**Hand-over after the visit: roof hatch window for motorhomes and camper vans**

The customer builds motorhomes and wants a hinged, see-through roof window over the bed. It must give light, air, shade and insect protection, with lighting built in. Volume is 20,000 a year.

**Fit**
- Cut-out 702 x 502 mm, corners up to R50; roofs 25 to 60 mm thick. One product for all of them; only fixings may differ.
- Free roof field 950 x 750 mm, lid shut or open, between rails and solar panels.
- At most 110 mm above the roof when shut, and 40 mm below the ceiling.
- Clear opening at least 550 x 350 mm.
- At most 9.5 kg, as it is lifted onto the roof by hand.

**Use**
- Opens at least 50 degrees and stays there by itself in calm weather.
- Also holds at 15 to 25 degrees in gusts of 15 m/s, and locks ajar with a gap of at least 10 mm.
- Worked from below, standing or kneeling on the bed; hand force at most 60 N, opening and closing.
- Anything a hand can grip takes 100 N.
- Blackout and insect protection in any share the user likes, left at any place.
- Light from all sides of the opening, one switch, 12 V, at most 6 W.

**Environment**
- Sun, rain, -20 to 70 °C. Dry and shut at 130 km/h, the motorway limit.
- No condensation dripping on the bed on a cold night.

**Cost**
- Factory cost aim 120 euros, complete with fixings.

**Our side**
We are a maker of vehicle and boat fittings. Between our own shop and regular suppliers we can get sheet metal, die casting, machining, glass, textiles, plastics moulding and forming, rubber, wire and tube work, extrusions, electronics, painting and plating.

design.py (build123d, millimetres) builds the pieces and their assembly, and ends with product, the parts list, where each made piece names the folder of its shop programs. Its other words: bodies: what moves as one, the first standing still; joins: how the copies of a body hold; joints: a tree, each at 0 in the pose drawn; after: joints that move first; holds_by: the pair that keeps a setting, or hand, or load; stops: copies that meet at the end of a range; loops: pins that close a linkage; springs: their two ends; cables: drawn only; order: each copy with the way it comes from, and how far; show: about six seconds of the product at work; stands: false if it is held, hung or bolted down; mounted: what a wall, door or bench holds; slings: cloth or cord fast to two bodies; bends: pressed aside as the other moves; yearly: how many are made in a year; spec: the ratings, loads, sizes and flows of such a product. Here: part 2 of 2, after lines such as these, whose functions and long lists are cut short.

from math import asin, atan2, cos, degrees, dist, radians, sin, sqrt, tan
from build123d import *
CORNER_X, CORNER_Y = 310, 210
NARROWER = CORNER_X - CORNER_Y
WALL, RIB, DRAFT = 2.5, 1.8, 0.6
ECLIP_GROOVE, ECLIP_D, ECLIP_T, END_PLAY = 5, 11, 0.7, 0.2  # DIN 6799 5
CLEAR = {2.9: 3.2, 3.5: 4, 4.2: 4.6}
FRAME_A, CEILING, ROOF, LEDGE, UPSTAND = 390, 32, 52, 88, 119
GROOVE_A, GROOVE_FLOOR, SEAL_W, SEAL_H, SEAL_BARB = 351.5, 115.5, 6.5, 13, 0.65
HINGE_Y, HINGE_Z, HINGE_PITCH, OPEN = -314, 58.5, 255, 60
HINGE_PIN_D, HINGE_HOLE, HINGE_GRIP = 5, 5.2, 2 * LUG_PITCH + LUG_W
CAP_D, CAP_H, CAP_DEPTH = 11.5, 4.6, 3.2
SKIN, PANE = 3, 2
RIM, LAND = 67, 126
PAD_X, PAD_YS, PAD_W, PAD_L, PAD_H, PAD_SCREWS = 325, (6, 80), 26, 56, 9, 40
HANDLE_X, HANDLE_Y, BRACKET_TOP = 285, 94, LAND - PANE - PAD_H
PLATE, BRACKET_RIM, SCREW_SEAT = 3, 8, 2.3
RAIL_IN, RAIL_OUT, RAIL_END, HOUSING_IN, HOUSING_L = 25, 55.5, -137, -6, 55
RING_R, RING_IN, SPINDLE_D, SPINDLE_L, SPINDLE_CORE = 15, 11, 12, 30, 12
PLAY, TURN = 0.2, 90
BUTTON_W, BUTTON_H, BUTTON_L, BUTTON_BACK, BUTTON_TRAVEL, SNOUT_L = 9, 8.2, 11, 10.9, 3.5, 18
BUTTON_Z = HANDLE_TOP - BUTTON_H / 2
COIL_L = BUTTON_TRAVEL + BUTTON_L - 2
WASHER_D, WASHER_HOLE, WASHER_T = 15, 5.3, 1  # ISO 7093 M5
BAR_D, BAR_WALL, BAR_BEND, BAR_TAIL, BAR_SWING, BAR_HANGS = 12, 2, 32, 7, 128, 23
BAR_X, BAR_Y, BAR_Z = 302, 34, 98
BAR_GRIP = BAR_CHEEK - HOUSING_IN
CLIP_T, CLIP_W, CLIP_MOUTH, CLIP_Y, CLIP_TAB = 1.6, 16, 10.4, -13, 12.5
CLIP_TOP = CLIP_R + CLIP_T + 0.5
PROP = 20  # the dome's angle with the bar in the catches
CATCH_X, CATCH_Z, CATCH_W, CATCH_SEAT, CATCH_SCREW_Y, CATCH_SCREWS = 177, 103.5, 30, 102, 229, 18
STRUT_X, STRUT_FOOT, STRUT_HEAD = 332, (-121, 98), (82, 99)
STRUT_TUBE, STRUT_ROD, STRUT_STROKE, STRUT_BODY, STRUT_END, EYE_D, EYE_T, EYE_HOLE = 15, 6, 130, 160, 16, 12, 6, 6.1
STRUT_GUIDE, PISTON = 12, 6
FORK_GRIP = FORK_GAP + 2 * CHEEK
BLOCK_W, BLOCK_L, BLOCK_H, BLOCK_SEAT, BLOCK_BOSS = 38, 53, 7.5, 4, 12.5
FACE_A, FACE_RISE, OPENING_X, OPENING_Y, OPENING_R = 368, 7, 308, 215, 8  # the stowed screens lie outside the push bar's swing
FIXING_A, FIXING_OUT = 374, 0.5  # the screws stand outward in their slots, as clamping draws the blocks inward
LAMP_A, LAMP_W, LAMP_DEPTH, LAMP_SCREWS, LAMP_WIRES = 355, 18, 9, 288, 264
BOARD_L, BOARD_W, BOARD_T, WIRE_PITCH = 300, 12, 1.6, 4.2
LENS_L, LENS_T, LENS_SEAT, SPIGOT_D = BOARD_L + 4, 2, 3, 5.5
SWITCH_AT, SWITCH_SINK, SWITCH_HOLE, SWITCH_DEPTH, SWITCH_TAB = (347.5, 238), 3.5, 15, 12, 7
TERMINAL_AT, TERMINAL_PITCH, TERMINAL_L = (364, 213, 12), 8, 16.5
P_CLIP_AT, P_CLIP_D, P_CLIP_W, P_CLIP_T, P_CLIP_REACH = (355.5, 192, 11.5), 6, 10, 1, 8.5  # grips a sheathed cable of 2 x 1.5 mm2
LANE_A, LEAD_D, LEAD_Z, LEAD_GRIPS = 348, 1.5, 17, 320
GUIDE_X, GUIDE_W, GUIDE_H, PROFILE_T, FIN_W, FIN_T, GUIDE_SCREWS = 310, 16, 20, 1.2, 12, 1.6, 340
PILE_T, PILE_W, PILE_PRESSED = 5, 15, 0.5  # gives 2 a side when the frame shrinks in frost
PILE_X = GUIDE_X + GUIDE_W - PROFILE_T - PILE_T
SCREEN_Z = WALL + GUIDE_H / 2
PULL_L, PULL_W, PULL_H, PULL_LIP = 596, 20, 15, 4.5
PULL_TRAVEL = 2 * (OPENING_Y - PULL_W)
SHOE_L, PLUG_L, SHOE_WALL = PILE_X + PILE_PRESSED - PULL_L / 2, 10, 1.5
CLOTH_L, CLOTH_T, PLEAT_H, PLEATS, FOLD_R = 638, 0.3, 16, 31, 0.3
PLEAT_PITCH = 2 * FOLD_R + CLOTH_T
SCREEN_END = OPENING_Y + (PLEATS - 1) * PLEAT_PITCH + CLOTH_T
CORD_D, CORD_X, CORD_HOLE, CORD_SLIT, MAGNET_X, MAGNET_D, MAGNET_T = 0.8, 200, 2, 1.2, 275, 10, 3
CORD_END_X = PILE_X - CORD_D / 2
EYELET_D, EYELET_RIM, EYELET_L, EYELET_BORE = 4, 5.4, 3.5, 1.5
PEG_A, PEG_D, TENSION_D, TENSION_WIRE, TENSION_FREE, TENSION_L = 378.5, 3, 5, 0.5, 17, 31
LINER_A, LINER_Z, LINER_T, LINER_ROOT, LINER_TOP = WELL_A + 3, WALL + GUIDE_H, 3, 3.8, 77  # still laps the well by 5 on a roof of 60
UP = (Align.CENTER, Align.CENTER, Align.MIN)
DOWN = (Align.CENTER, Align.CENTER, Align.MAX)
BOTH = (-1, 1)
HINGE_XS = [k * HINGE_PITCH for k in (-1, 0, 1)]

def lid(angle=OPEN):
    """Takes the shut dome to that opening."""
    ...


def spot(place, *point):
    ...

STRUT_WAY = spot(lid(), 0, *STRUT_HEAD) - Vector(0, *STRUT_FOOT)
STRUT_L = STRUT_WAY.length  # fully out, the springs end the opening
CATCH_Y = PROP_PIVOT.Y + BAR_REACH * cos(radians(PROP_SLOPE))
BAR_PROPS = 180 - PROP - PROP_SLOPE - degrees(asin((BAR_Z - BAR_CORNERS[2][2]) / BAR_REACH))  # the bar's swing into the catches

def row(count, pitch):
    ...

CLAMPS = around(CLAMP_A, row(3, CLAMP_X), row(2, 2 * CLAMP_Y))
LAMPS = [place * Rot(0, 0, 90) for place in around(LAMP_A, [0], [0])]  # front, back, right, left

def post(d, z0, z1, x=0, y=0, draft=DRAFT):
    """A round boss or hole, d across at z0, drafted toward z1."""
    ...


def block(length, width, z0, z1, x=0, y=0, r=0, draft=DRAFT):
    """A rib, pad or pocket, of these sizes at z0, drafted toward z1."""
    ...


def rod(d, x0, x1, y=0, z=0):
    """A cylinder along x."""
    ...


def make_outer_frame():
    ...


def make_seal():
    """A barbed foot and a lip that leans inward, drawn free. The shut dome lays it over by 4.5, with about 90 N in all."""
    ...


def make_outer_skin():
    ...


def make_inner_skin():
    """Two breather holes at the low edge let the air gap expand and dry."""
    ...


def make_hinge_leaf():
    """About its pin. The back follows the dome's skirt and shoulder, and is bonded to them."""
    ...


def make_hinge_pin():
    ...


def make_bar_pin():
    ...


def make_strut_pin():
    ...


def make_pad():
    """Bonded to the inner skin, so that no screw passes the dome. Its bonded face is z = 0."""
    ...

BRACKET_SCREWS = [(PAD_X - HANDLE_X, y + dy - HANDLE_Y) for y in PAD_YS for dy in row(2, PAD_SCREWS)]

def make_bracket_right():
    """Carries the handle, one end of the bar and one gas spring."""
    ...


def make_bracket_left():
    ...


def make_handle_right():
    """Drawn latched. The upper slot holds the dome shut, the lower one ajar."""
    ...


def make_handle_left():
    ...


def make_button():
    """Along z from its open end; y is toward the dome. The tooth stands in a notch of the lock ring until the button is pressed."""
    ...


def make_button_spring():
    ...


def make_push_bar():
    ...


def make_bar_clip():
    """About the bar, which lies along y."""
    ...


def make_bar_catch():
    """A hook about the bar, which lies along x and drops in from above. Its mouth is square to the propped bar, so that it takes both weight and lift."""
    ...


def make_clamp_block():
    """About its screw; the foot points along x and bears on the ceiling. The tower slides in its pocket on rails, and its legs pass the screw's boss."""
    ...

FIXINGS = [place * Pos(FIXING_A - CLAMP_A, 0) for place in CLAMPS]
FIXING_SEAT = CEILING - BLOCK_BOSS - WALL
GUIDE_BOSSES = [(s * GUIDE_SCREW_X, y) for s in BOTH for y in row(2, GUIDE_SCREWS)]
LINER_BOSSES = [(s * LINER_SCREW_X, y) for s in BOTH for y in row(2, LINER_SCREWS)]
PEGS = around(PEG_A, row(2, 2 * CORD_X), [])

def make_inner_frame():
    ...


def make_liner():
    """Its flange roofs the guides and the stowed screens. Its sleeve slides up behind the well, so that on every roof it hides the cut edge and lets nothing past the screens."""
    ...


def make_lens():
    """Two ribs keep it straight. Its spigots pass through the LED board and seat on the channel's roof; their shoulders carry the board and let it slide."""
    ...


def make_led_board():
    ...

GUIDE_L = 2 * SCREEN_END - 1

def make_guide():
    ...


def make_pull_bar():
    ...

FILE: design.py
def make_slider():
    """Along z from the pull bar's end; y is up. Its tongue presses on the guide and its end on the pile strip; they hold the screen where it is left."""
    half, room, top, t = PULL_W / 2 - 0.1, GUIDE_H / 2 - PROFILE_T + 0.1, PULL_H / 2 - PROFILE_T, SHOE_WALL
    with BuildPart() as part:
        with BuildSketch():
            Polygon((-half, -room), (half, -room), (half, top - 0.3), (t - half, top - 0.3), (t - half, top + 1), (half - 4, top + 1), (half - 2, top + 2.1), (half, top + 1.3),
                    (half, room), (half - 2, room + 0.9), (half - 4, room - 0.3), (-half, room - 0.3), align=None)
        extrude(amount=SHOE_L, taper=0.5)
        add(block(2 * (half - t), room + top - 2 * t - 0.6, SHOE_L, t, y=(top - room - 0.3) / 2, draft=0.5), mode=Mode.SUBTRACT)
        add(block(PULL_W - 2 * PROFILE_T - 0.1, 2 * top - 0.1, 0, -PLUG_L, r=1))
        for x, y in ((PULL_W / 4, top - 0.35), (PULL_W / 2 - PROFILE_T - 0.35, top / 2)):  # crush ribs
            add([post(1.2, 0, 1 - PLUG_L, sx * x, sy * y) for sx in BOTH for sy in BOTH])
        add([block(PULL_W - 2 * PROFILE_T - 2 * t, 2 * (top - t), -PLUG_L, 0), post(CORD_HOLE, 0, t, draft=0),
             block(PULL_W, CORD_HOLE, SHOE_L, SHOE_L - 1.5)], mode=Mode.SUBTRACT)
        fillet(part.edges().filter_by_position(Axis.Z, SHOE_L - 1.6, SHOE_L - 1.4).filter_by(Axis.Y), 0.5)  # where the cord turns
    return part.part


def make_pleated_cloth():
    """Drawn stowed, from the pull bar along y to the frame's end wall."""
    straight = PLEAT_H / 2 - FOLD_R - CLOTH_T
    with BuildLine() as line:
        for k in range(PLEATS):
            y, way = CLOTH_T / 2 + k * PLEAT_PITCH, (-1) ** k
            Line((y, -way * straight), (y, way * straight))
            if k < PLEATS - 1:
                TangentArc((y, way * straight), (y + PLEAT_PITCH, way * straight), tangent=(0, way))
    with BuildPart() as part:
        with BuildSketch(Plane.YZ):
            trace(line.line, CLOTH_T)
        extrude(amount=CLOTH_L / 2, both=True)
        with BuildSketch(Plane.XZ):
            with GridLocations(2 * CORD_X, 0, 2, 1):
                Circle(CORD_HOLE / 2)
        extrude(amount=-PLEATS * PLEAT_PITCH, mode=Mode.SUBTRACT)
    return part.part


def make_cord_spring():
    """Hooked over its peg, with the cord tied to the other hook."""
    return make_disc(TENSION_D, TENSION_L, TENSION_D - 2 * TENSION_WIRE)


# Bought parts

def strut_eye(x, way):
    with BuildPart() as part:
        Cylinder(EYE_D / 2, EYE_T)
        with Locations((way * STRUT_END / 2, 0, 0)):
            Box(STRUT_END, 0.7 * EYE_D, EYE_T)
        Cylinder(EYE_HOLE / 2, EYE_T, mode=Mode.SUBTRACT)
    return Pos(x, 0, 0) * part.part


def make_strut_tube():
    end = STRUT_END + STRUT_BODY
    with BuildPart() as part:
        add(rod(STRUT_TUBE, STRUT_END, end))
        chamfer(part.edges().filter_by(GeomType.CIRCLE), 3)
        add([rod(STRUT_TUBE - 2.4, STRUT_END + 6, end - STRUT_GUIDE), rod(STRUT_ROD + 0.2, end - STRUT_GUIDE, end)], mode=Mode.SUBTRACT)
        add(strut_eye(0, 1))
    return part.part


def make_strut_rod():
    guide = STRUT_END + STRUT_BODY - STRUT_GUIDE
    with BuildPart() as part:
        add([rod(STRUT_ROD, guide, STRUT_L - STRUT_END), rod(STRUT_TUBE - 2.6, guide - PISTON, guide), strut_eye(STRUT_L, -1)])
    return part.part


def make_screw(d, length):
    """ISO 7049 pan head."""
    head, high = 1.9 * d, 0.83 * d
    with BuildPart() as part:
        with BuildSketch(Plane.XZ):
            Polygon((0, -length), (0.1 * d, -length), (d / 2, 0.8 * d - length), (d / 2, 0), (head / 2, 0), (head / 2, 0.55 * high), (head / 3, high), (0, high), align=None)
        revolve(axis=Axis.Z)
        add([Rot(0, 0, t) * block(d, d / 5, high, high / 2, draft=0) for t in (0, 90)], mode=Mode.SUBTRACT)
    return part.part


def make_disc(d, thick, hole=0):
    with BuildPart() as part:
        Cylinder(d / 2, thick, align=UP)
        if hole:
            Cylinder(hole / 2, thick, align=UP, mode=Mode.SUBTRACT)
    return part.part


def make_e_clip():
    with BuildPart() as part:
        add(make_disc(ECLIP_D, ECLIP_T, ECLIP_GROOVE))
        add(block(0.85 * ECLIP_GROOVE, ECLIP_D, 0, ECLIP_T, y=ECLIP_D / 2, draft=0), mode=Mode.SUBTRACT)
    return part.part


def make_axle_cap():
    with BuildPart() as part:
        Cylinder(CAP_D / 2, CAP_H, align=UP)
        fillet(part.edges().group_by(Axis.Z)[-1], 3)
        Cylinder(HINGE_PIN_D / 2 - 0.045, CAP_DEPTH + 0.3, align=UP, mode=Mode.SUBTRACT)
    return part.part


def make_switch_body():
    r = SWITCH_HOLE / 2 - 0.15
    with BuildPart() as part:
        Cylinder(9, 1.8, align=UP)
        Cylinder(r, SWITCH_DEPTH, align=DOWN)
        with BuildSketch(Plane.XZ):  # sprung wings
            for s in BOTH:
                Polygon(*[(s * (r - 1), -2), (s * (r - 1), -11), (s * (r - 0.2), -11), (s * (r + 0.8), -2.6), (s * (r + 0.15), -2)][::s], align=None)
        extrude(amount=1.5, both=True)
        Sphere(6.3, mode=Mode.SUBTRACT)
        with Locations(*[(0, y, -SWITCH_DEPTH) for y in row(2, 7)]):
            Box(4.8, 0.8, SWITCH_TAB, align=DOWN)
    return part.part


def make_switch_rocker():
    with BuildPart() as part:
        Sphere(6.1)
        with Locations((0, 0, -3)):
            Box(20, 20, 6, align=DOWN, mode=Mode.SUBTRACT)
        with Locations(Location((0, 0, 2), (10, 0, 0))):
            Box(20, 20, 8, align=UP, mode=Mode.SUBTRACT)
    return part.part


def make_terminal():
    with BuildPart() as part:
        Box(13, 5, 2.5, align=UP)
        with GridLocations(TERMINAL_PITCH, 0, 2, 1):
            with Locations((0, 0, 0)):
                Box(3.4, TERMINAL_L, 13, align=UP)
        with GridLocations(TERMINAL_PITCH + 2, 0, 2, 1):
            Box(5, TERMINAL_L, 6.4, align=UP)
        Cylinder(1.35, 3, align=UP, mode=Mode.SUBTRACT)
        with Locations(*[Location((x, 0, 3.4), (90, 0, 0)) for x in row(2, TERMINAL_PITCH + 1)]):
            Cylinder(1.4, TERMINAL_L, mode=Mode.SUBTRACT)
    return part.part


def make_p_clip():
    """About its screw; the cable lies along y."""
    r = P_CLIP_D / 2 + P_CLIP_T
    with BuildPart() as part:
        with BuildSketch(Plane.XZ):
            with Locations((-4, 0)):
                Rectangle(P_CLIP_REACH + 4, 2 * P_CLIP_T, align=Align.MIN)
            with Locations((P_CLIP_REACH, r)):
                Circle(r)
                Circle(P_CLIP_D / 2, mode=Mode.SUBTRACT)
        extrude(amount=P_CLIP_W / 2, both=True)
        add(post(CLEAR[2.9], 0, r, draft=0), mode=Mode.SUBTRACT)
    return part.part

def make_eyelet():
    """Along z from its sunk rim. Two barbed legs hold it behind the wall; the cord turns over its rounded mouth."""
    r, rim, bore, barb = EYELET_D / 2 - 0.05, EYELET_RIM / 2 - 0.05, EYELET_BORE / 2, EYELET_D / 2 + 0.35
    with BuildPart() as part:
        with BuildSketch(Plane.XZ):
            Polygon((bore, 0), (rim, 0), (r, rim - r), (r, PROFILE_T + 0.05), (barb, PROFILE_T + 0.05), (r - 0.1, EYELET_L), (bore, EYELET_L), align=None)
            fillet(vertices().group_by(Axis.X)[0], 0.9)
        revolve(axis=Axis.Z)
        add(block(0.6, EYELET_RIM, EYELET_L, rim - r, draft=0), mode=Mode.SUBTRACT)
    return part.part


def make_pile_strip():
    with BuildPart() as part:
        Box(PILE_T, GUIDE_L, PILE_W, align=(Align.MIN, Align.CENTER, Align.CENTER))
    return part.part


LID = lid()
FLIP = Rot(180, 0, 0)
NORMAL = spot(LID, 0, 0, 1) - spot(LID, 0, 0, 0)
BRACKETS = [LID * Pos(s * HANDLE_X, HANDLE_Y, BRACKET_TOP) for s in BOTH]
STRUTS = [Location(Plane((s * STRUT_X, *STRUT_FOOT), x_dir=STRUT_WAY, z_dir=(1, 0, 0))) for s in BOTH]
SCREENS = [Rot(0, 0, t) * Pos(0, OPENING_Y - PULL_W / 2, SCREEN_Z) for t in (0, 180)]  # blind, flyscreen
CORD_SPRINGS = [place * Pos(-PEG_D / 2, 0, SCREEN_Z) * Rot(0, -90, 0) for place in PEGS]
SWITCH = Pos(*SWITCH_AT, SWITCH_SINK) * FLIP


def outward(s, x, y, z):
    """A place on side s whose z points away from the middle and whose y points up."""
    return Location(Plane((s * x, y, z), x_dir=(0, s, 0), z_dir=(s, 0, 0)))


BAR_PINS = [LID * outward(s, HANDLE_X + HOUSING_IN - 0.1, BAR_Y, BAR_Z) for s in BOTH]
FOOT_PINS = [outward(s, STRUT_X - FORK_GRIP / 2 - 0.1, *STRUT_FOOT) * Rot(0, 0, 180) for s in BOTH]
HEAD_PINS = [LID * outward(s, STRUT_X - FORK_GRIP / 2 - 0.1, *STRUT_HEAD) for s in BOTH]
HINGE_PINS = [outward(1, x - HINGE_GRIP / 2 - 0.1, HINGE_Y, HINGE_Z) for x in HINGE_XS]
CLIPS = [LID * Pos(s * BAR_X, CLIP_Y, BAR_Z) * Rot(0, 0, 90 - 90 * s) for s in BOTH]
CATCHES = [Pos(s * CATCH_X, CATCH_Y, CATCH_Z) for s in BOTH]


def button_place(k, r):
    return BRACKETS[k] * outward(-BOTH[k], r, 0, BUTTON_Z)


if __name__ == "__main__":
    leaf, pad, clip, catch, clamp = make_hinge_leaf(), make_pad(), make_bar_clip(), make_bar_catch(), make_clamp_block()
    hinge_pin, bar_pin, strut_pin, e_clip, cap = make_hinge_pin(), make_bar_pin(), make_strut_pin(), make_e_clip(), make_axle_cap()
    button, coil, washer = make_button(), make_button_spring(), make_disc(WASHER_D, WASHER_T, WASHER_HOLE)
    tube, piston_rod, lens, board = make_strut_tube(), make_strut_rod(), make_lens(), make_led_board()
    guide, pull_bar, slider, cloth, magnet = make_guide(), make_pull_bar(), make_slider(), make_pleated_cloth(), make_disc(MAGNET_D, MAGNET_T)
    pile, eyelet, cord_spring = make_pile_strip(), make_eyelet(), make_cord_spring()
    short, small, lens_screw = make_screw(3.5, 9.5), make_screw(2.9, 9.5), make_screw(2.9, 13)
    frame_screw, clamp_screw, pivot_screw = make_screw(3.5, 13), make_screw(4.2, 55), make_screw(4.2, 16)
    assembly = Compound(children=[
        make_outer_frame(),  # Outer frame-1
        Pos(0, 0, GROOVE_FLOOR) * make_seal(),  # Seal-1
        *[place * catch for place in CATCHES],  # Bar catch
        *[Pos(s * CATCH_X + x, CATCH_SCREW_Y, CATCH_SEAT + PLATE) * small for s in BOTH for x in row(2, CATCH_SCREWS)],  # Catch screw
        *[place * Pos(0, 0, CEILING) * clamp for place in CLAMPS],  # Clamp block
        *[place * Pos(0, 0, CEILING - BLOCK_SEAT) * FLIP * clamp_screw for place in CLAMPS],  # Clamp screw
        LID * make_outer_skin(),  # Outer skin-1
        LID * make_inner_skin(),  # Inner skin-1
        *[Pos(x, HINGE_Y, HINGE_Z) * Rot(OPEN, 0, 0) * leaf for x in HINGE_XS],  # Hinge leaf
        *[place * hinge_pin for place in HINGE_PINS],  # Hinge pin
        *[place * Pos(0, 0, HINGE_GRIP + 2 * END_PLAY) * cap for place in HINGE_PINS],  # Pin cap
        *[LID * Pos(s * PAD_X, y, LAND - PANE) * pad for s in BOTH for y in PAD_YS],  # Pad
        BRACKETS[0] * make_bracket_left(),  # Bracket left-1
        BRACKETS[1] * make_bracket_right(),  # Bracket right-1
        *[place * Pos(s * x, y, -SCREW_SEAT) * FLIP * short for s, place in zip(BOTH, BRACKETS) for x, y in BRACKET_SCREWS],  # Bracket screw
        BRACKETS[0] * make_handle_left(),  # Handle left-1
        BRACKETS[1] * make_handle_right(),  # Handle right-1
        *[button_place(k, BUTTON_BACK) * button for k in (0, 1)],  # Button
        *[button_place(k, BUTTON_BACK - BUTTON_TRAVEL) * coil for k in (0, 1)],  # Button spring
        *[place * Pos(0, 0, -SPINDLE_L) * FLIP * washer for place in BRACKETS],  # Handle washer
        *[place * Pos(0, 0, -SPINDLE_L - WASHER_T) * FLIP * pivot_screw for place in BRACKETS],  # Handle screw
        LID * Pos(0, BAR_Y, BAR_Z) * make_push_bar(),  # Push bar-1
        *[place * clip for place in CLIPS],  # Bar clip
        *[place * Pos(-CLIP_TAB, 0, CLIP_TOP - CLIP_T) * FLIP * small for place in CLIPS],  # Clip screw
        *[place * bar_pin for place in BAR_PINS],  # Bar pin
        *[place * tube for place in STRUTS],  # Gas spring tube
        *[place * piston_rod for place in STRUTS],  # Gas spring rod
        *[place * strut_pin for place in FOOT_PINS + HEAD_PINS],  # Strut pin
        *[place * Pos(0, 0, FORK_GRIP + 2 * END_PLAY) * e_clip for place in FOOT_PINS + HEAD_PINS],  # E-clip
        *[place * Pos(0, 0, BAR_GRIP + 2 * END_PLAY) * e_clip for place in BAR_PINS],  # E-clip
        make_inner_frame(),  # Inner frame-1
        *[place * Pos(FIXING_OUT, 0, FIXING_SEAT) * FLIP * frame_screw for place in FIXINGS],  # Frame screw
        *[place * Pos(0, 0, LAMP_DEPTH) * FLIP * board for place in LAMPS],  # LED board
        *[place * lens for place in LAMPS],  # Lens
        *[place * Pos(x, 0, LENS_SEAT) * FLIP * lens_screw for place in LAMPS for x in row(2, LAMP_SCREWS)],  # Lens screw
        SWITCH * make_switch_body(),  # Switch body-1
        SWITCH * make_switch_rocker(),  # Switch rocker-1
        Pos(*TERMINAL_AT) * make_terminal(),  # Supply terminal-1
        Pos(*TERMINAL_AT) * Pos(0, 0, 2.5) * make_screw(2.2, 9.5),  # Terminal screw-1
        Pos(*P_CLIP_AT) * make_p_clip(),  # Cable clip-1
        Pos(*P_CLIP_AT) * Pos(0, 0, 2 * P_CLIP_T) * small,  # Cable screw-1
        *[Rot(0, 0, t) * Pos(GUIDE_X, 0, SCREEN_Z) * guide for t in (0, 180)],  # Guide
        *[Rot(0, 0, t) * Pos(PILE_X, 0, SCREEN_Z) * pile for t in (0, 180)],  # Pile strip
        *[Pos(*at, SCREEN_Z + FIN_T / 2) * small for at in GUIDE_BOSSES],  # Guide screw
        *[place * pull_bar for place in SCREENS],  # Pull bar
        *[place * outward(s, PULL_L / 2, 0, 0) * slider for place in SCREENS for s in BOTH],  # Slider
        *[place * Pos(s * MAGNET_X, PROFILE_T - PULL_W / 2, 0) * Rot(-90, 0, 0) * magnet for place in SCREENS for s in BOTH],  # Magnet
        *[place * Pos(s * CORD_X, PULL_W / 2, 0) * Rot(90, 0, 0) * eyelet for place in SCREENS for s in BOTH],  # Eyelet
        *[place * cord_spring for place in CORD_SPRINGS],  # Cord spring
        SCREENS[0] * Pos(0, PULL_W / 2, 0) * cloth,  # Blind-1
        SCREENS[1] * Pos(0, PULL_W / 2, 0) * cloth,  # Flyscreen-1
        make_liner(),  # Liner-1
        *[Pos(*at, LINER_Z + LINER_T) * small for at in LINER_BOSSES],  # Liner screw
    ])


def copies(name, count):
    return [f"{name}-{k + 1}" for k in range(count)]


def made(folder, material, finish, **more):
    return {"folder": folder, "material": material, "finish": finish, **more}


def lamp_pad(k, end, pole):
    return spot(LAMPS[k], end * LAMP_WIRES / 2, pole * WIRE_PITCH / 2, LAMP_DEPTH)


def wire(pole, *points):
    """A lead through these points, each passed toward the next."""
    points = [Vector(p) for p in points]
    ways = [(points[min(k + 1, len(points) - 1)] - points[max(k - 1, 0)]).normalized() for k in range(len(points))]
    return {"d": LEAD_D, "finish": "red plastic" if pole < 0 else "black plastic", "through": [["frame", p, w] for p, w in zip(points, ways)]}


def lane(k, x, pole):
    """In the open lane beside lamp k."""
    return spot(LAMPS[k], x, LAMP_A - LANE_A, LEAD_Z + pole)


def drop(k, end, pole):
    return [lamp_pad(k, end, pole), lamp_pad(k, end, pole) + Vector(0, 0, 5), lane(k, end * (LAMP_WIRES / 2 + 6), pole), lane(k, end * (CORNER_X if k < 2 else CORNER_Y), pole)]


def terminal_pole(pole):
    return [Vector(TERMINAL_AT) + Vector(-pole * (TERMINAL_PITCH + 1) / 2, y, 3.4) for y in (TERMINAL_L / 2 - 2, TERMINAL_L / 2 + 6)]


def switch_tab(s):
    return [spot(SWITCH, 0, s * 3.5, -SWITCH_DEPTH - z) for z in (SWITCH_TAB - 1, SWITCH_TAB + 3)]


def corner(sx, sy, pole):
    """Round the end of a guide."""
    return Vector(sx * (LANE_A - 10), sy * (LANE_A - NARROWER + 2), LEAD_Z + pole)


# The vehicle's 12 V, fused at 3 A in its own panel, comes through the cable clip to the terminal.
# Plus goes through the switch, and the four boards hang in parallel on a soldered ring
HARNESS = [wire(-1, *terminal_pole(-1), *switch_tab(1)[::-1]),
           wire(-1, *switch_tab(-1), corner(1, 1, -1), *drop(1, -1, -1)[::-1]), wire(-1, *switch_tab(-1), (356, 232, 24), *drop(2, 1, -1)[::-1]),
           wire(1, *terminal_pole(1), (358, 246, LEAD_Z + 1), corner(1, 1, 1), *drop(1, -1, 1)[::-1]), wire(1, *terminal_pole(1), (352, 225, LEAD_Z + 1), *drop(2, 1, 1)[::-1]),
           *[wire(pole, *drop(a, 1, pole), corner(sx, sy, pole), *drop(b, -1, pole)[::-1]) for a, b, sx, sy in ((1, 3, -1, 1), (3, 0, -1, -1), (0, 2, 1, -1)) for pole in BOTH]]


def cord(body, way, s):
    """From its spring through the pleats and an eyelet, across inside the pull bar, and along the guide to a knot behind the other end wall; two of them keep the bar square."""
    y, x = way * (OPENING_Y - PULL_W / 2 + s), -s * CORD_END_X
    along, across = [0, -way, 0], [-s, 0, 0]
    return {"d": CORD_D, "finish": "black cord", "through": [
        ["frame", [s * CORD_X, way * (PEG_A - NARROWER - PEG_D / 2 - TENSION_L), SCREEN_Z], along], [body, [s * CORD_X, way * (OPENING_Y - EYELET_L), SCREEN_Z], along],
        [body, [s * (CORD_X - 12), y, SCREEN_Z], across], [body, [x + s * 3, y, SCREEN_Z], across],
        [body, [x, y - way * 12, SCREEN_Z + way], along], ["frame", [x, -way * (SCREEN_END + WALL), SCREEN_Z + way], along]]}


CORDS = [cord(body, way, s) for body, way in (("blind", 1), ("flyscreen", -1)) for s in BOTH]
DOWN_LID, ZUP, ZDOWN = -NORMAL, [0, 0, 1], [0, 0, -1]
SIDES = list(enumerate(zip(BOTH, ("left", "right")), 1))
BUTTONS_IN, HANDLES_OPEN = [{f"{name} {side}": value for side in ("left", "right")} for name, value in (("button", BUTTON_TRAVEL), ("handle", TURN))]


def put(names, way, travel):
    return {"put": names if isinstance(names, list) else [names], "from": way, "travel": travel}


product = {
    "name": "Roof hatch 700 x 500 with push bar, screens and LED lamps",
    "yearly": 20000,
    "pieces": {
        "Outer frame": made("outer_frame", "ASA", "white plastic"),
        "Inner frame": made("inner_frame", "ASA", "white plastic"),
        "Liner": made("liner", "ASA", "white plastic"),
        "Seal": made("seal", "rubber EPDM", "#d8d8d6 rubber"),
        "Outer skin": made("outer_skin", "acrylic", "#303030 tinted clear"),
        "Inner skin": made("inner_skin", "acrylic", "#606060 tinted clear"),
        "Hinge leaf": made("hinge_leaf", "ASA", "black plastic"),
        "Hinge pin": made("hinge_pin", "stainless steel 304", "blackened steel"),
        "Bar pin": made("bar_pin", "stainless steel 304", "stainless steel"),
        "Strut pin": made("strut_pin", "stainless steel 304", "stainless steel"),
        "Pad": made("pad", "ASA", "black plastic"),
        "Bracket left": made("bracket_left", "PA6-GF30", "black plastic"),
        "Bracket right": made("bracket_right", "PA6-GF30", "black plastic"),
        "Handle left": made("handle_left", "PA6-GF30", "black plastic"),
        "Handle right": made("handle_right", "PA6-GF30", "black plastic"),
        "Button": made("button", "acetal (POM)", "black plastic"),
        "Button spring": made("button_spring", "stainless steel 304", "stainless steel"),
        "Push bar": made("push_bar", "aluminium 6061-T6", "#8a8c8e paint"),
        "Bar clip": made("bar_clip", "acetal (POM)", "black plastic", flexible=True),
        "Bar catch": made("bar_catch", "acetal (POM)", "black plastic"),
        "Clamp block": made("clamp_block", "PA6-GF30", "black plastic"),
        "Lens": made("lens", "PC", "clear"),
        "LED board": made("led_board", "FR4", "white"),
        "Guide": made("guide", "aluminium 6063-T6", "aluminium"),
        "Pull bar": made("pull_bar", "aluminium 6063-T6", "aluminium"),
        "Slider": made("slider", "acetal (POM)", "light grey plastic", flexible=True),
        "Blind": made("blind", "fabric", "#d5d2c8 fabric"),
        "Flyscreen": made("flyscreen", "fabric", "#303030 fabric"),
        "Cord spring": made("cord_spring", "stainless steel 304", "stainless steel"),
        "Eyelet": {"bought": "snap-in cord eyelet for pleated blinds, for a 4 mm hole", "material": "acetal (POM)", "finish": "light grey plastic", "grams": 0.05},
        "Pile strip": {"bought": "self-adhesive woven pile strip 15 x 5, cut to length", "material": "felt", "finish": "grey felt", "grams": 6},
        "Gas spring tube": {"bought": "gas spring with eyes 6/15, stroke 130, length 325, 15 N", "material": "mild steel S235", "finish": "black paint", "grams": 75},
        "Gas spring rod": {"bought": "gas spring with eyes 6/15, stroke 130, length 325, 15 N", "material": "steel C35", "finish": "blackened steel", "grams": 40},
        "Pin cap": {"bought": "domed push-on fastener for a 5 mm pin, stainless", "material": "stainless steel", "finish": "black paint", "grams": 0.6},
        "E-clip": {"bought": "DIN6799 5", "material": "stainless steel", "finish": "stainless steel"},
        "Handle washer": {"bought": "large or penny washer ISO7093 M5, 15 x 1, stainless", "material": "stainless steel", "finish": "stainless steel", "grams": 1.2},
        "Magnet": {"bought": "MAGNET 10x3"},
        "Switch body": {"bought": "snap-in round rocker switch 15 mm, on-off, 12 V 3 A", "material": "pa6", "finish": "white plastic", "grams": 2.5},
        "Switch rocker": {"bought": "snap-in round rocker switch 15 mm, on-off, 12 V 3 A", "material": "pc", "finish": "white plastic", "grams": 0.6},
        "Supply terminal": {"bought": "terminal strip, 2 poles, 2.5 mm2, 450 V, 24 A", "material": "pa6", "finish": "white plastic", "grams": 4.5},
        "Cable clip": {"bought": "nylon P-clip for a 6 mm cable", "material": "pa6", "finish": "white plastic", "grams": 0.5},
        **{f"{name} screw": {"bought": f"TAPPING {size}", "material": "stainless steel", "finish": "stainless steel"} for name, size in (
            ("Catch", "2.9x9.5"), ("Clamp", "4.2x55"), ("Bracket", "3.5x9.5"), ("Handle", "4.2x16"), ("Clip", "2.9x9.5"),
            ("Frame", "3.5x13"), ("Lens", "2.9x13"), ("Terminal", "2.2x9.5"), ("Cable", "2.9x9.5"), ("Guide", "2.9x9.5"), ("Liner", "2.9x9.5"))},
    },
    "bodies": {
        "frame": ["Outer frame-1"],
        "dome": ["Outer skin-1", "Inner skin-1", "Bracket left-1", "Bracket right-1", "Strut pin-3", "Strut pin-4", *copies("E-clip", 6)[2:],
                 *copies("Hinge leaf", 3), *copies("Pad", 4), *copies("Bracket screw", 8),
                 *[c for name in ("Handle washer", "Handle screw", "Bar clip", "Clip screw", "Bar pin") for c in copies(name, 2)]],
        "bar": ["Push bar-1"],
        **{f"handle {side}": [f"Handle {side}-1", f"Button spring-{n}"] for n, (s, side) in SIDES},
        **{f"{body} {side}": [f"{name}-{n}"] for n, (s, side) in SIDES for body, name in (("button", "Button"), ("tube", "Gas spring tube"), ("rod", "Gas spring rod"))},
        "blind": ["Pull bar-1", "Slider-1", "Slider-2", "Magnet-1", "Magnet-2", "Eyelet-1", "Eyelet-2"],
        "flyscreen": ["Pull bar-2", "Slider-3", "Slider-4", "Magnet-3", "Magnet-4", "Eyelet-3", "Eyelet-4"],
        "rocker": ["Switch rocker-1"],
    },
    "joins": [
        ["Seal-1", "Outer frame-1", "press"], ["Inner skin-1", "Outer skin-1", "glue"], ["Switch body-1", "Inner frame-1", "snap"],
        *[[c, "Outer skin-1", "glue"] for c in copies("Hinge leaf", 3)],
        *[[c, "Inner skin-1", "glue"] for c in copies("Pad", 4)],
        *[[f"Pin cap-{n}", f"Hinge pin-{n}", "press"] for n in (1, 2, 3)],
        *[[c, pin, "snap"] for c, pin in zip(copies("E-clip", 6), copies("Strut pin", 4) + copies("Bar pin", 2))],
        *[[f"{name}-{n}", f"Pull bar-{(n + 1) // 2}", how] for n in (1, 2, 3, 4) for name, how in (("Slider", "press"), ("Magnet", "glue"), ("Eyelet", "snap"))],
        *[[f"Pile strip-{n}", f"Guide-{n}", "glue"] for n in (1, 2)],
        *[[cloth, other, "glue"] for cloth, bar in (("Blind-1", "Pull bar-1"), ("Flyscreen-1", "Pull bar-2")) for other in (bar, "Inner frame-1")],
    ],

    "joints": [
        {"name": "dome", "type": "hinge", "on": "frame", "moves": "dome", "at": [0, HINGE_Y, HINGE_Z], "axis": [1, 0, 0], "range": [-OPEN, 0], "after": BUTTONS_IN | HANDLES_OPEN,
         "holds_by": ["Gas spring tube-1", "Gas spring rod-1"]},
        # Out of its clips and catches the bar hangs, or is held by hand
        {"name": "bar", "type": "hinge", "on": "dome", "moves": "bar", "at": spot(LID, 0, BAR_Y, BAR_Z), "axis": [1, 0, 0], "range": [0, BAR_SWING], "after": {"dome": -OPEN},
         "holds_by": ["Bar clip-1", "Push bar-1"]},
        *[joint for n, (s, side) in SIDES for joint in (
            {"name": f"handle {side}", "type": "hinge", "on": "dome", "moves": f"handle {side}", "at": BRACKETS[n - 1].position, "axis": NORMAL * -s, "range": [0, TURN],
             "after": {f"button {side}": BUTTON_TRAVEL}, "holds_by": [f"Button-{n}", f"Bracket {side}-1"]},
            {"name": f"button {side}", "type": "slide", "on": f"handle {side}", "moves": f"button {side}", "at": button_place(n - 1, BUTTON_BACK).position, "axis": [s, 0, 0], "range": [0, BUTTON_TRAVEL]},
            {"name": f"tube {side}", "type": "hinge", "on": "frame", "moves": f"tube {side}", "at": STRUTS[n - 1].position, "axis": [1, 0, 0]},
            {"name": f"rod {side}", "type": "slide", "on": f"tube {side}", "moves": f"rod {side}", "at": spot(STRUTS[n - 1], STRUT_END + STRUT_BODY, 0, 0),
             "axis": STRUT_WAY.normalized(), "range": [-STRUT_STROKE, 0], "holds_by": [f"Gas spring tube-{n}", f"Gas spring rod-{n}"]})],
        # Both sliders of a screen press on their guides, and the magnets couple the two pull bars wherever they meet
        {"name": "blind", "type": "slide", "on": "frame", "moves": "blind", "at": SCREENS[0].position, "axis": [0, -1, 0], "range": [0, PULL_TRAVEL], "holds_by": ["Slider-1", "Guide-2"]},
        {"name": "flyscreen", "type": "slide", "on": "frame", "moves": "flyscreen", "at": SCREENS[1].position, "axis": [0, 1, 0], "range": [0, PULL_TRAVEL], "holds_by": ["Slider-3", "Guide-1"]},
        {"name": "switch", "type": "hinge", "on": "frame", "moves": "rocker", "at": SWITCH.position, "axis": [-1, 0, 0], "range": [0, 20]},
    ],
    "loops": [{"between": [f"rod {side}", "dome"], "at": spot(LID, s * STRUT_X, *STRUT_HEAD), "axis": [1, 0, 0]} for n, (s, side) in SIDES],
    "stops": [
        {"joint": "dome", "at": 0, "between": ["Gas spring rod-1", "Gas spring tube-1"]},
        {"joint": "dome", "at": -OPEN, "between": ["Inner skin-1", "Seal-1"]},
        {"joint": "bar", "at": 0, "between": ["Push bar-1", "Bar clip-1"]},
        {"joint": "bar", "at": BAR_SWING, "between": ["Push bar-1", "Bracket right-1"]},
        *[{"joint": f"handle {side}", "at": at, "between": [f"Handle {side}-1", f"Bracket {side}-1"]} for n, (s, side) in SIDES for at in (0, TURN)],
        *[{"joint": f"button {side}", "at": at, "between": [f"Button-{n}", f"{name} {side}-1"]} for n, (s, side) in SIDES for at, name in ((0, "Bracket"), (BUTTON_TRAVEL, "Handle"))],
        *[{"joint": joint, "at": at, "between": [f"Pull bar-{n}", other]} for n, joint in ((1, "blind"), (2, "flyscreen"))
          for at, other in ((0, "Inner frame-1"), (PULL_TRAVEL, f"Pull bar-{3 - n}"))],
    ],
    "springs": [{"copy": f"Button spring-{n}", "from": [f"handle {side}", button_place(n - 1, BUTTON_BACK - BUTTON_TRAVEL).position],
                 "to": [f"button {side}", button_place(n - 1, BUTTON_BACK - BUTTON_TRAVEL + COIL_L).position]} for n, (s, side) in SIDES]
    + [{"copy": c, "from": ["frame", place.position], "to": ["frame", spot(place, 0, 0, TENSION_L)]} for c, place in zip(copies("Cord spring", 4), CORD_SPRINGS)],
    "bends": [[c, "Push bar-1"] for c in copies("Bar clip", 2)] + [["Seal-1", skin] for skin in ("Inner skin-1", "Outer skin-1")],
    "slings": [["Blind-1", "frame", "blind"], ["Flyscreen-1", "frame", "flyscreen"]],
    "cables": HARNESS + CORDS,  # the cords are threaded before the sliders go in, and tied with their springs stretched
    "order": [
        {"put": ["Outer frame-1"]}, put("Seal-1", ZUP, 20), put(copies("Bar catch", 2), ZUP, 30), put(copies("Catch screw", 4), ZUP, 30),
        {"group": "dome", "steps": [
            {"put": ["Outer skin-1"]}, put("Inner skin-1", DOWN_LID, 100), put(copies("Hinge leaf", 3), DOWN_LID, 100), put(copies("Pad", 4), DOWN_LID, 100),
            put(["Bracket left-1", "Bracket right-1"], DOWN_LID, 100), put(copies("Bracket screw", 8), DOWN_LID, 100),
            put(copies("Bar clip", 2), DOWN_LID, 100), put(copies("Clip screw", 2), DOWN_LID, 100),
            *[step for n, (s, side) in SIDES for step in (
                {"group": f"handle {side}", "steps": [{"put": [f"Handle {side}-1"]}, put(f"Button spring-{n}", [-s, 0, 0], 30), put(f"Button-{n}", [-s, 0, 0], 30)]},
                put(f"@handle {side}", DOWN_LID, 100))],
            put(copies("Handle washer", 2), DOWN_LID, 60), put(copies("Handle screw", 2), DOWN_LID, 60), put("Push bar-1", DOWN_LID, 100),
            *[put(f"Bar pin-{n}", [-s, 0, 0], 50) for n, (s, side) in SIDES], put(["E-clip-5", "E-clip-6"], DOWN_LID, 40)]},
        put("@dome", ZUP, 120), put(copies("Hinge pin", 3), [-1, 0, 0], 70), put(copies("Pin cap", 3), [1, 0, 0], 20),
        *[step for n, (s, side) in SIDES for step in (
            {"put": [f"Gas spring tube-{n}", f"Gas spring rod-{n}"], "path": [[0, 40, 0], [0, 0, 40], [0, 250, 0]]},
            # from the middle of the opening, up between the bar's saddle and the handle, then outward into the forks
            {"put": [f"Strut pin-{n}", f"Strut pin-{n + 2}"], "path": [[-s * 23, 0, 0], [0, 60, -104], [-s * 23, 0, 0]]})],
        put(["E-clip-1", "E-clip-2"], ZUP, 40), put(["E-clip-3", "E-clip-4"], DOWN_LID, 40),
        # On the vehicle the frame is bedded in sealant, and the blocks slide down to clamp a roof of up to 35, 50 or 60
        # with screws 55, 70 or 80 long, which enter 14 at least; here they are drawn up against the collar, with no roof between
        put(copies("Clamp block", 10), ZDOWN, 70), put(copies("Clamp screw", 10), ZDOWN, 70),
        {"group": "inner frame", "steps": [
            {"put": ["Inner frame-1"]}, put(copies("LED board", 4), ZDOWN, 20), put(copies("Lens", 4), ZDOWN, 20), put(copies("Lens screw", 8), ZDOWN, 25),
            put(["Switch body-1", "Switch rocker-1"], ZDOWN, 30), put("Supply terminal-1", ZUP, 30), put("Terminal screw-1", ZUP, 35),
            put("Cable clip-1", ZUP, 30), put("Cable screw-1", ZUP, 35),
            {"group": "screens", "steps": [
                *[step for n, cloth, way in ((1, "Blind-1", 1), (2, "Flyscreen-1", -1)) for step in (
                    {"group": f"screen {n}", "steps": [
                        {"put": [f"Pull bar-{n}"]}, put(copies("Eyelet", 2 * n)[-2:], [0, way, 0], 10),
                        *[put(f"{name}-{2 * n - 1 + k}", [way * s, 0, 0], 40) for name in ("Magnet", "Slider") for k, s in enumerate(BOTH)], put(cloth, [0, way, 0], 20)]},
                    put(f"@screen {n}", [0, way, 0], 30))],
                *[step for n, s in ((1, 1), (2, -1)) for step in (
                    {"group": f"guide {n}", "steps": [{"put": [f"Guide-{n}"]}, put(f"Pile strip-{n}", [-s, 0, 0], 20)]},
                    put(f"@guide {n}", [0, 1, 0], GUIDE_L + 10))]]},  # slid on from the end, up the ramps of the sliders' tongues
            put("@screens", ZUP, 40), put(copies("Guide screw", 4), ZUP, 35), put(copies("Cord spring", 4), ZUP, 30),
            put("Liner-1", ZUP, 30), put(copies("Liner screw", 4), ZUP, 65)]},
        put("@inner frame", ZDOWN, 70), put(copies("Frame screw", 10), ZDOWN, 40),
    ],
    "show": [
        {"move": BUTTONS_IN, "seconds": 0.2},
        {"move": HANDLES_OPEN | {"bar": BAR_HANGS}, "seconds": 0.4},
        {"move": {"dome": PROP + 5 - OPEN, "bar": BAR_PROPS + 4}, "seconds": 0.9},
        {"move": {"dome": PROP - OPEN}, "seconds": 0.2},
        {"move": {"bar": BAR_PROPS}, "seconds": 0.2},
        {"move": {"switch": 20}, "seconds": 0.3},
        {"light": True, "seconds": 0.4},
        {"move": {"bar": BAR_PROPS + 4}, "seconds": 0.2},
        {"move": {"dome": PROP + 5 - OPEN}, "seconds": 0.2},
        {"move": {"bar": BAR_HANGS + OPEN}, "seconds": 0.3},
        {"move": {"dome": -OPEN}, "seconds": 0.5},
        {"move": dict.fromkeys(HANDLES_OPEN, 0) | {"bar": 0}, "seconds": 0.6},
        {"move": {"blind": PULL_TRAVEL}, "seconds": 0.4},
        {"move": {"blind": 0}, "seconds": 0.4},
        {"move": HANDLES_OPEN | {"bar": BAR_HANGS + OPEN}, "seconds": 0.5},
        {"move": {"dome": 0, "bar": BAR_HANGS}, "seconds": 0.9},
        {"move": dict.fromkeys(HANDLES_OPEN, 0) | {"bar": 0, "flyscreen": PULL_TRAVEL}, "seconds": 0.5},
        {"move": dict.fromkeys(BUTTONS_IN, 0), "seconds": 0.2},
    ],
    "stands": False,
    "mounted": ["Outer frame-1"],
    "spec": {"volts": 12, "watts": 4, "grams": 8500, "size": [833, None, None],
             "loads": [{"joint": "handle right", "newtons": 100}, {"joint": "bar", "newtons": 100}]},
}
